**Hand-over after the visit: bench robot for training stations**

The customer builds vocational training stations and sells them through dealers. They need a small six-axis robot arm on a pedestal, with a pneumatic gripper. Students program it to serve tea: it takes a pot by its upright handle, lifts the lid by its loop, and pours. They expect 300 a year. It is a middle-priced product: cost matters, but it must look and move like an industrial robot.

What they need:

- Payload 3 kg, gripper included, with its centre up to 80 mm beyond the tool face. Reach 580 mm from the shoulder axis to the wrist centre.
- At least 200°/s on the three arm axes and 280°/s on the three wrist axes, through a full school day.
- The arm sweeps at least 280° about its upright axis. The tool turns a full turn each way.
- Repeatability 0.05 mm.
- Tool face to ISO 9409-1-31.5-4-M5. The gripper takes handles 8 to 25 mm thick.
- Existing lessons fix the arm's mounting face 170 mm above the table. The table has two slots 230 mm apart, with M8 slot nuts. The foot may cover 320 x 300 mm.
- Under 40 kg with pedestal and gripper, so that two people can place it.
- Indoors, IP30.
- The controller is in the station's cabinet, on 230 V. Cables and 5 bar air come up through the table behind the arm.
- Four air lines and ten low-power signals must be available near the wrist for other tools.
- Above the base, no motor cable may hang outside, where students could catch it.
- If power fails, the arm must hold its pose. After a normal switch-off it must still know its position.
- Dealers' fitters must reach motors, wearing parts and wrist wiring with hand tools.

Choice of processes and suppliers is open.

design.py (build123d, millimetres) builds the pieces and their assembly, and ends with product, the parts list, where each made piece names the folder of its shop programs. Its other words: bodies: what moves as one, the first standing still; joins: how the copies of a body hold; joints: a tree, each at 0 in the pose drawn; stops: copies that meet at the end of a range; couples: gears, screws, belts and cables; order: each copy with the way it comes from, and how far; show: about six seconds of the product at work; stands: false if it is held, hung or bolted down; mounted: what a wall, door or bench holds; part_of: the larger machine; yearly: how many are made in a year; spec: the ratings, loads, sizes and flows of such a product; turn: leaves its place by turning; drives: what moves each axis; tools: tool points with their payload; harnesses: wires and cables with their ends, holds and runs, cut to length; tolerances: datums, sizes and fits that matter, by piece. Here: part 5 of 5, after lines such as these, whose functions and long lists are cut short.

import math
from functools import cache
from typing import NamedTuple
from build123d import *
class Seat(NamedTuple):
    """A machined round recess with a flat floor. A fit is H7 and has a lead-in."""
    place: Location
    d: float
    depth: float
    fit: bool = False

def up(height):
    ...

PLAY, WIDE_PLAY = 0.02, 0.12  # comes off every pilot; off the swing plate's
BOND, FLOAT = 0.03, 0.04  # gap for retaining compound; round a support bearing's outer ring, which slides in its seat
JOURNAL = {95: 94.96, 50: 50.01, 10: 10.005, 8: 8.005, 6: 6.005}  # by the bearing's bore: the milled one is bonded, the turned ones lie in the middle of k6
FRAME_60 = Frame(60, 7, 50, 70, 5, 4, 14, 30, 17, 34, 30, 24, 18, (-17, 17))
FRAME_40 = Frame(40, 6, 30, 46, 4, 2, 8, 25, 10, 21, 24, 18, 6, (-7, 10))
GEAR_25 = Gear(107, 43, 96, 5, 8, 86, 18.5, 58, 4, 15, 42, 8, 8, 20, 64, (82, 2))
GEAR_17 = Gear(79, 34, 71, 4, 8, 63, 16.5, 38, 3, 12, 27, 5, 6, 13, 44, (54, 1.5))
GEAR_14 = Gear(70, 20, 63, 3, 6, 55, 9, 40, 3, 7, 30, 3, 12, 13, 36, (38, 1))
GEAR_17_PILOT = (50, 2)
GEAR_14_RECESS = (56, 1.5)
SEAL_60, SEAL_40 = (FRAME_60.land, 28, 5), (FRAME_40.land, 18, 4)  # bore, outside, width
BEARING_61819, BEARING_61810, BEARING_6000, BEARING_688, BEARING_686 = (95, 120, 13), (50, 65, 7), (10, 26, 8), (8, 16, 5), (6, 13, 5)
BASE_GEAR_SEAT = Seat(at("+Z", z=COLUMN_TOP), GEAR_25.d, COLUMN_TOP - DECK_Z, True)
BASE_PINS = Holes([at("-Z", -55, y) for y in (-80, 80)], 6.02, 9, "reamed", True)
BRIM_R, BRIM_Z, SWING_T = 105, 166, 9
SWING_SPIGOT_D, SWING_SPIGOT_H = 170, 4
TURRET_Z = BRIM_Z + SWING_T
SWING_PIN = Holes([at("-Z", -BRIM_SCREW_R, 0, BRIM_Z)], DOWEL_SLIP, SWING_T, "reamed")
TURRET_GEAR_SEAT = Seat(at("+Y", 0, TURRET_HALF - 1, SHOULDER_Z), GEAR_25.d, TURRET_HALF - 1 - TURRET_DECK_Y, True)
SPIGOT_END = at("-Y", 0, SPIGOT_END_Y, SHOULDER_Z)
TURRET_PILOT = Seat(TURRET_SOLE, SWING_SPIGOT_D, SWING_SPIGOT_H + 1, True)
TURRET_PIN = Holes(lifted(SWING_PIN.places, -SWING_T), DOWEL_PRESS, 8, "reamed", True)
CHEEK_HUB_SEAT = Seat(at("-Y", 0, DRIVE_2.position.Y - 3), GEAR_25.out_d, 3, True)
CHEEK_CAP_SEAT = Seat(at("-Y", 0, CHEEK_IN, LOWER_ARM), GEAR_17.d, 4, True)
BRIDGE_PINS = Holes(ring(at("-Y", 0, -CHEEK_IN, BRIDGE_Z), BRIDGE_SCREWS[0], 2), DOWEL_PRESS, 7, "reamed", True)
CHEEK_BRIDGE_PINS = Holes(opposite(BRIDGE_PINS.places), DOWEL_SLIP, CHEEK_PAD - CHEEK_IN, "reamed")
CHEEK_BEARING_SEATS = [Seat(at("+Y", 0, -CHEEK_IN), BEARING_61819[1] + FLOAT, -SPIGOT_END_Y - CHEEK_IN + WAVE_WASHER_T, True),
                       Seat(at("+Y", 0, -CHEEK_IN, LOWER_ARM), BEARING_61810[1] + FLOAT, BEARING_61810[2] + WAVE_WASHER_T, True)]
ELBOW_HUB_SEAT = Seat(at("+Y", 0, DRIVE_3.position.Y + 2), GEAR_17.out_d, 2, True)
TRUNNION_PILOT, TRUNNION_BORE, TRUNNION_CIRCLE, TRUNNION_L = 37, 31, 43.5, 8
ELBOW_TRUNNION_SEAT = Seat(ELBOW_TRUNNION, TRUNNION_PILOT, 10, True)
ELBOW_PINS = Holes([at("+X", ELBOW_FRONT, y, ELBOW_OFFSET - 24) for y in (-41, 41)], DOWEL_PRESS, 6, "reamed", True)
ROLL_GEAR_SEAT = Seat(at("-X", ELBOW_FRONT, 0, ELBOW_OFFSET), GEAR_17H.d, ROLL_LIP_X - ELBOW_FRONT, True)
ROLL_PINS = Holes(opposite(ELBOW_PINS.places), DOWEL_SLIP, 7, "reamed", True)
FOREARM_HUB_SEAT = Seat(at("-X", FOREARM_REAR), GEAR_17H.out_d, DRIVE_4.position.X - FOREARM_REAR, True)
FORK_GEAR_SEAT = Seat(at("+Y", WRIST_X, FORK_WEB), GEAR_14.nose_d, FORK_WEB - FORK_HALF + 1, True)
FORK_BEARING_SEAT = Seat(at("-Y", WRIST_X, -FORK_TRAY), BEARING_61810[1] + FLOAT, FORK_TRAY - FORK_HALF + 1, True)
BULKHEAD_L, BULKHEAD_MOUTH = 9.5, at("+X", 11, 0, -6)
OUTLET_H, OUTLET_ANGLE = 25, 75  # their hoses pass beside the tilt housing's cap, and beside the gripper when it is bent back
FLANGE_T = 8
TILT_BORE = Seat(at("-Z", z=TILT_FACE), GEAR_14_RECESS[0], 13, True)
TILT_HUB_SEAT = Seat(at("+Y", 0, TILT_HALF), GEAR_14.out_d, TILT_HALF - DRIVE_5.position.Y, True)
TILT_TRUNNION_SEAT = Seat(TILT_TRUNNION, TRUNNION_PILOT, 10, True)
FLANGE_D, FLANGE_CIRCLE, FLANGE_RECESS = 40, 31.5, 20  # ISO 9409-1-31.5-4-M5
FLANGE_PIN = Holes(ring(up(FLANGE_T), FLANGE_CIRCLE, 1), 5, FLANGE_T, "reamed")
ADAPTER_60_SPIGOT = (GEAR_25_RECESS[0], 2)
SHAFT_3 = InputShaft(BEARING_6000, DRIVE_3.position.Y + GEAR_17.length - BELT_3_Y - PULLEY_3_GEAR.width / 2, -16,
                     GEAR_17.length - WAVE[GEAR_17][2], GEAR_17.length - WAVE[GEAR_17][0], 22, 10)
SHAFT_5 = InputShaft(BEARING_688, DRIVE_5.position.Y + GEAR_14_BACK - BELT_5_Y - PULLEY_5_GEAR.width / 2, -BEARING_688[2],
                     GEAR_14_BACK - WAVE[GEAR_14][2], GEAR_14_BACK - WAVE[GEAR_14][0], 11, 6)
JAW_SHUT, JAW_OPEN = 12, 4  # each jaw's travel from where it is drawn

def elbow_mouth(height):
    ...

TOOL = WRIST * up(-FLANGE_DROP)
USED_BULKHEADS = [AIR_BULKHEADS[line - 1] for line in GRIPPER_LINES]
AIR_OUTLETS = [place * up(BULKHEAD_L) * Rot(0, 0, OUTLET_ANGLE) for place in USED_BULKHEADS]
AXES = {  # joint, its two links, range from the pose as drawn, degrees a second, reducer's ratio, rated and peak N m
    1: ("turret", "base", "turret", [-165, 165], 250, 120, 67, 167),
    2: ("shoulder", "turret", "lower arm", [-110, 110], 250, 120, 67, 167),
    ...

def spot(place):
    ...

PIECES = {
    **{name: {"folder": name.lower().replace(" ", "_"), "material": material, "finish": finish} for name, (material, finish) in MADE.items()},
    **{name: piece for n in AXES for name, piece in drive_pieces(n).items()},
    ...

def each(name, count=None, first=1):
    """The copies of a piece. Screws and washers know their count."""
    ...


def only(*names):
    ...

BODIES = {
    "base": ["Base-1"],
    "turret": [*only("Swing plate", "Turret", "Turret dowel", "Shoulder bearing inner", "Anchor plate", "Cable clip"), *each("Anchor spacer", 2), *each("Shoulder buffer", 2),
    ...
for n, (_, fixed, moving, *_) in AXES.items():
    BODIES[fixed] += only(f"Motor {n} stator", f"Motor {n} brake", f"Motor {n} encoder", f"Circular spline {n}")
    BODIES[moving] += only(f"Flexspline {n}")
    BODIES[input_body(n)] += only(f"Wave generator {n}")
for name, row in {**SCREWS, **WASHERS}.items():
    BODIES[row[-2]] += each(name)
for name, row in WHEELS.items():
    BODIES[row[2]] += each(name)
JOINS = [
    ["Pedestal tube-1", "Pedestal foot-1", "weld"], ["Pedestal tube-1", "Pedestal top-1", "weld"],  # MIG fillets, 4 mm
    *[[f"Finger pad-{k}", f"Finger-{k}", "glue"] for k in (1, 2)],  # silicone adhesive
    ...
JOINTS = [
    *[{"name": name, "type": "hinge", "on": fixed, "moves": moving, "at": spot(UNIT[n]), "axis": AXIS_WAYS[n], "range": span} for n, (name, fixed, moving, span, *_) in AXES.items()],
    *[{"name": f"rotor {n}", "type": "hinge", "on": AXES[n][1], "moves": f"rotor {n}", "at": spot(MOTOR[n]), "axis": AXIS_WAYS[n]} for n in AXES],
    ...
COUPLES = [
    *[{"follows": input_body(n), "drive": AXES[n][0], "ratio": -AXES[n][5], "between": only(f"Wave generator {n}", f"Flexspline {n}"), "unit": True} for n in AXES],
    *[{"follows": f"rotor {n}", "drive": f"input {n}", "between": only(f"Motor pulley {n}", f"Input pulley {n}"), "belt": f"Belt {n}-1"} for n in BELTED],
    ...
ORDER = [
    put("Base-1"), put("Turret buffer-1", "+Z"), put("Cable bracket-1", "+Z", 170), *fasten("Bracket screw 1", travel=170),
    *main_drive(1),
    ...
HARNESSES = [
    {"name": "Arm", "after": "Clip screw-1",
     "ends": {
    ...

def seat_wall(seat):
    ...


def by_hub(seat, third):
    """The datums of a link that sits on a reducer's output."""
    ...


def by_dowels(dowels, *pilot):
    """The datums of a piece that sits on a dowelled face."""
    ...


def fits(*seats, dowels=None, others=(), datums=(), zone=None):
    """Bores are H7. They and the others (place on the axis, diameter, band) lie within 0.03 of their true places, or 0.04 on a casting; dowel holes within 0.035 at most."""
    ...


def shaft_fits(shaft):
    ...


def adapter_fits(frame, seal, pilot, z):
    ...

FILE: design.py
TOLERANCES = {
    "Base": fits(BASE_GEAR_SEAT, dowels=BASE_PINS, datums=by_dowels(BASE_PINS)),
    "Swing plate": fits(dowels=SWING_PIN, others=[(up(BRIM_Z + 2), GEAR_25.out_d, "H7"), (up(TURRET_Z + 2), SWING_SPIGOT_D - WIDE_PLAY, "js7")]),
    "Turret": fits(TURRET_GEAR_SEAT, dowels=TURRET_PIN, others=[(SPIGOT_END * up(-BEARING_61819[2] / 2), JOURNAL[BEARING_61819[0]], "js8")], datums=by_dowels(TURRET_PIN, TURRET_PILOT)),
    "Drive cheek": fits(CHEEK_HUB_SEAT, CHEEK_CAP_SEAT, dowels=BRIDGE_PINS, datums=by_hub(CHEEK_HUB_SEAT, seat_wall(CHEEK_CAP_SEAT))),
    "Cable cheek": fits(*CHEEK_BEARING_SEATS, dowels=CHEEK_BRIDGE_PINS, datums=by_dowels(CHEEK_BRIDGE_PINS), zone=0.05),
    "Elbow housing": fits(ELBOW_HUB_SEAT, ELBOW_TRUNNION_SEAT, dowels=ELBOW_PINS, datums=by_hub(ELBOW_HUB_SEAT, by_dowels(ELBOW_PINS)[0])),
    "Roll housing": fits(ROLL_GEAR_SEAT, dowels=ROLL_PINS, datums=by_dowels(ROLL_PINS)),
    "Forearm": fits(FOREARM_HUB_SEAT, FORK_GEAR_SEAT, FORK_BEARING_SEAT, datums=by_hub(FOREARM_HUB_SEAT, seat_wall(FORK_GEAR_SEAT))),
    "Tilt housing": fits(TILT_BORE, TILT_HUB_SEAT, TILT_TRUNNION_SEAT, datums=by_hub(TILT_HUB_SEAT, seat_wall(TILT_BORE))),
    "Trunnion": fits(others=[(up(TRUNNION_L / 2), JOURNAL[BEARING_61810[0]], "js6"), (up(-1), TRUNNION_PILOT - PLAY, "js6")]),
    "Motor adapter 60": adapter_fits(FRAME_60, SEAL_60, ADAPTER_60_SPIGOT[0], 1), "Motor adapter 40": adapter_fits(FRAME_40, SEAL_40, GEAR_14_RECESS[0], -1),
    "Elbow input cap": fits(others=[(up(-3), GEAR_17.d - PLAY, "js6"), (up(-1.5), GEAR_17_PILOT[0], "H7"), (up(SHAFT_3.main + 2), BEARING_6000[1], "H7")]),
    "Bend input cap": fits(others=[(up(-3), GEAR_14_RECESS[0] - PLAY, "js6"), (up(SHAFT_5.main + 2), BEARING_688[1] + BOND, "JS7")]),
    "Elbow input shaft": shaft_fits(SHAFT_3), "Bend input shaft": shaft_fits(SHAFT_5),
    "Tool flange": fits(Seat(up(FLANGE_T), FLANGE_RECESS, FLANGE_T), dowels=FLANGE_PIN, others=[(up(-1), GEAR_14.out_d, "H7")]),
    "Gripper mount": fits(others=[(up(1), FLANGE_RECESS - PLAY, "h8")]),
}

product = {
    "name": "Six-axis training robot arm with gripper",
    "yearly": 300,
    "pieces": PIECES,
    "bodies": BODIES,
    "joins": JOINS,
    "joints": JOINTS,
    "couples": COUPLES,
    "stops": [{"joint": "grip", "at": travel, "between": only("Gripper jaw", "Gripper body")} for travel in (-JAW_SHUT, JAW_OPEN)],
    # The controller ends the arm's ranges, and keeps the elbow out of the room of the connector box and its plugs.
    "drives": [*[{"joint": name, "by": only(f"Motor {n} stator", f"Motor {n} rotor"), "rated": rated, "peak": peak, "speed": speed, "brake": True}
                 for n, (name, _, _, _, speed, _, rated, peak) in AXES.items()],
               {"joint": "grip", "by": only("Gripper body", "Gripper jaw"), "rated": 180, "peak": 200, "speed": 100}],  # of both pistons; each jaw has half
    "tools": [{"on": "Tool flange-1", "at": spot(TOOL), "payload_kg": 3}],
    "tolerances": TOLERANCES,
    "order": ORDER,
    "harnesses": HARNESSES,
    "stands": False,
    "part_of": "robot training station",
    "mounted": ["Pedestal foot-1", *each("Table bolt")],
    "show": [
        {"move": {"turret": 40, "shoulder": 38, "elbow": 22, "bend": -60, "turn": 40, "grip": JAW_OPEN}, "seconds": 1.3},
        {"move": {"grip": -8}, "seconds": 0.4},
        {"move": {"turret": -45, "shoulder": 18, "elbow": 8, "bend": -26, "turn": -45}, "seconds": 1.5},
        {"move": {"roll": 55, "bend": -45}, "seconds": 0.9},
        {"move": {"roll": 0, "shoulder": 38, "elbow": 22, "bend": -60}, "seconds": 1},
        {"move": {"grip": JAW_OPEN}, "seconds": 0.3},
        {"move": {"turret": 0, "shoulder": 0, "elbow": 0, "bend": 0, "turn": 0, "grip": 0}, "seconds": 1.2}],
    # The arm weighs 25 kg. Pedestal 8.3 kg and gripper 0.9 kg are estimates. The watts are the mean draw.
    # The flows are those through the forearm's fittings; the rest of the air's way is hose.
    "spec": {"grams": 34200, "volts": 230, "watts": 250, "ip": 30, "mates": [["Tool flange-1", "PCD 31.5"]],
             "flows": [{"of": "air", "bar": 5, "in": spot(inner * BULKHEAD_MOUTH * up(-1)), "out": spot(outer * elbow_mouth(OUTLET_H) * up(-1)), "bore": 2}
                       for inner, outer in zip(USED_BULKHEADS, AIR_OUTLETS)]},
}
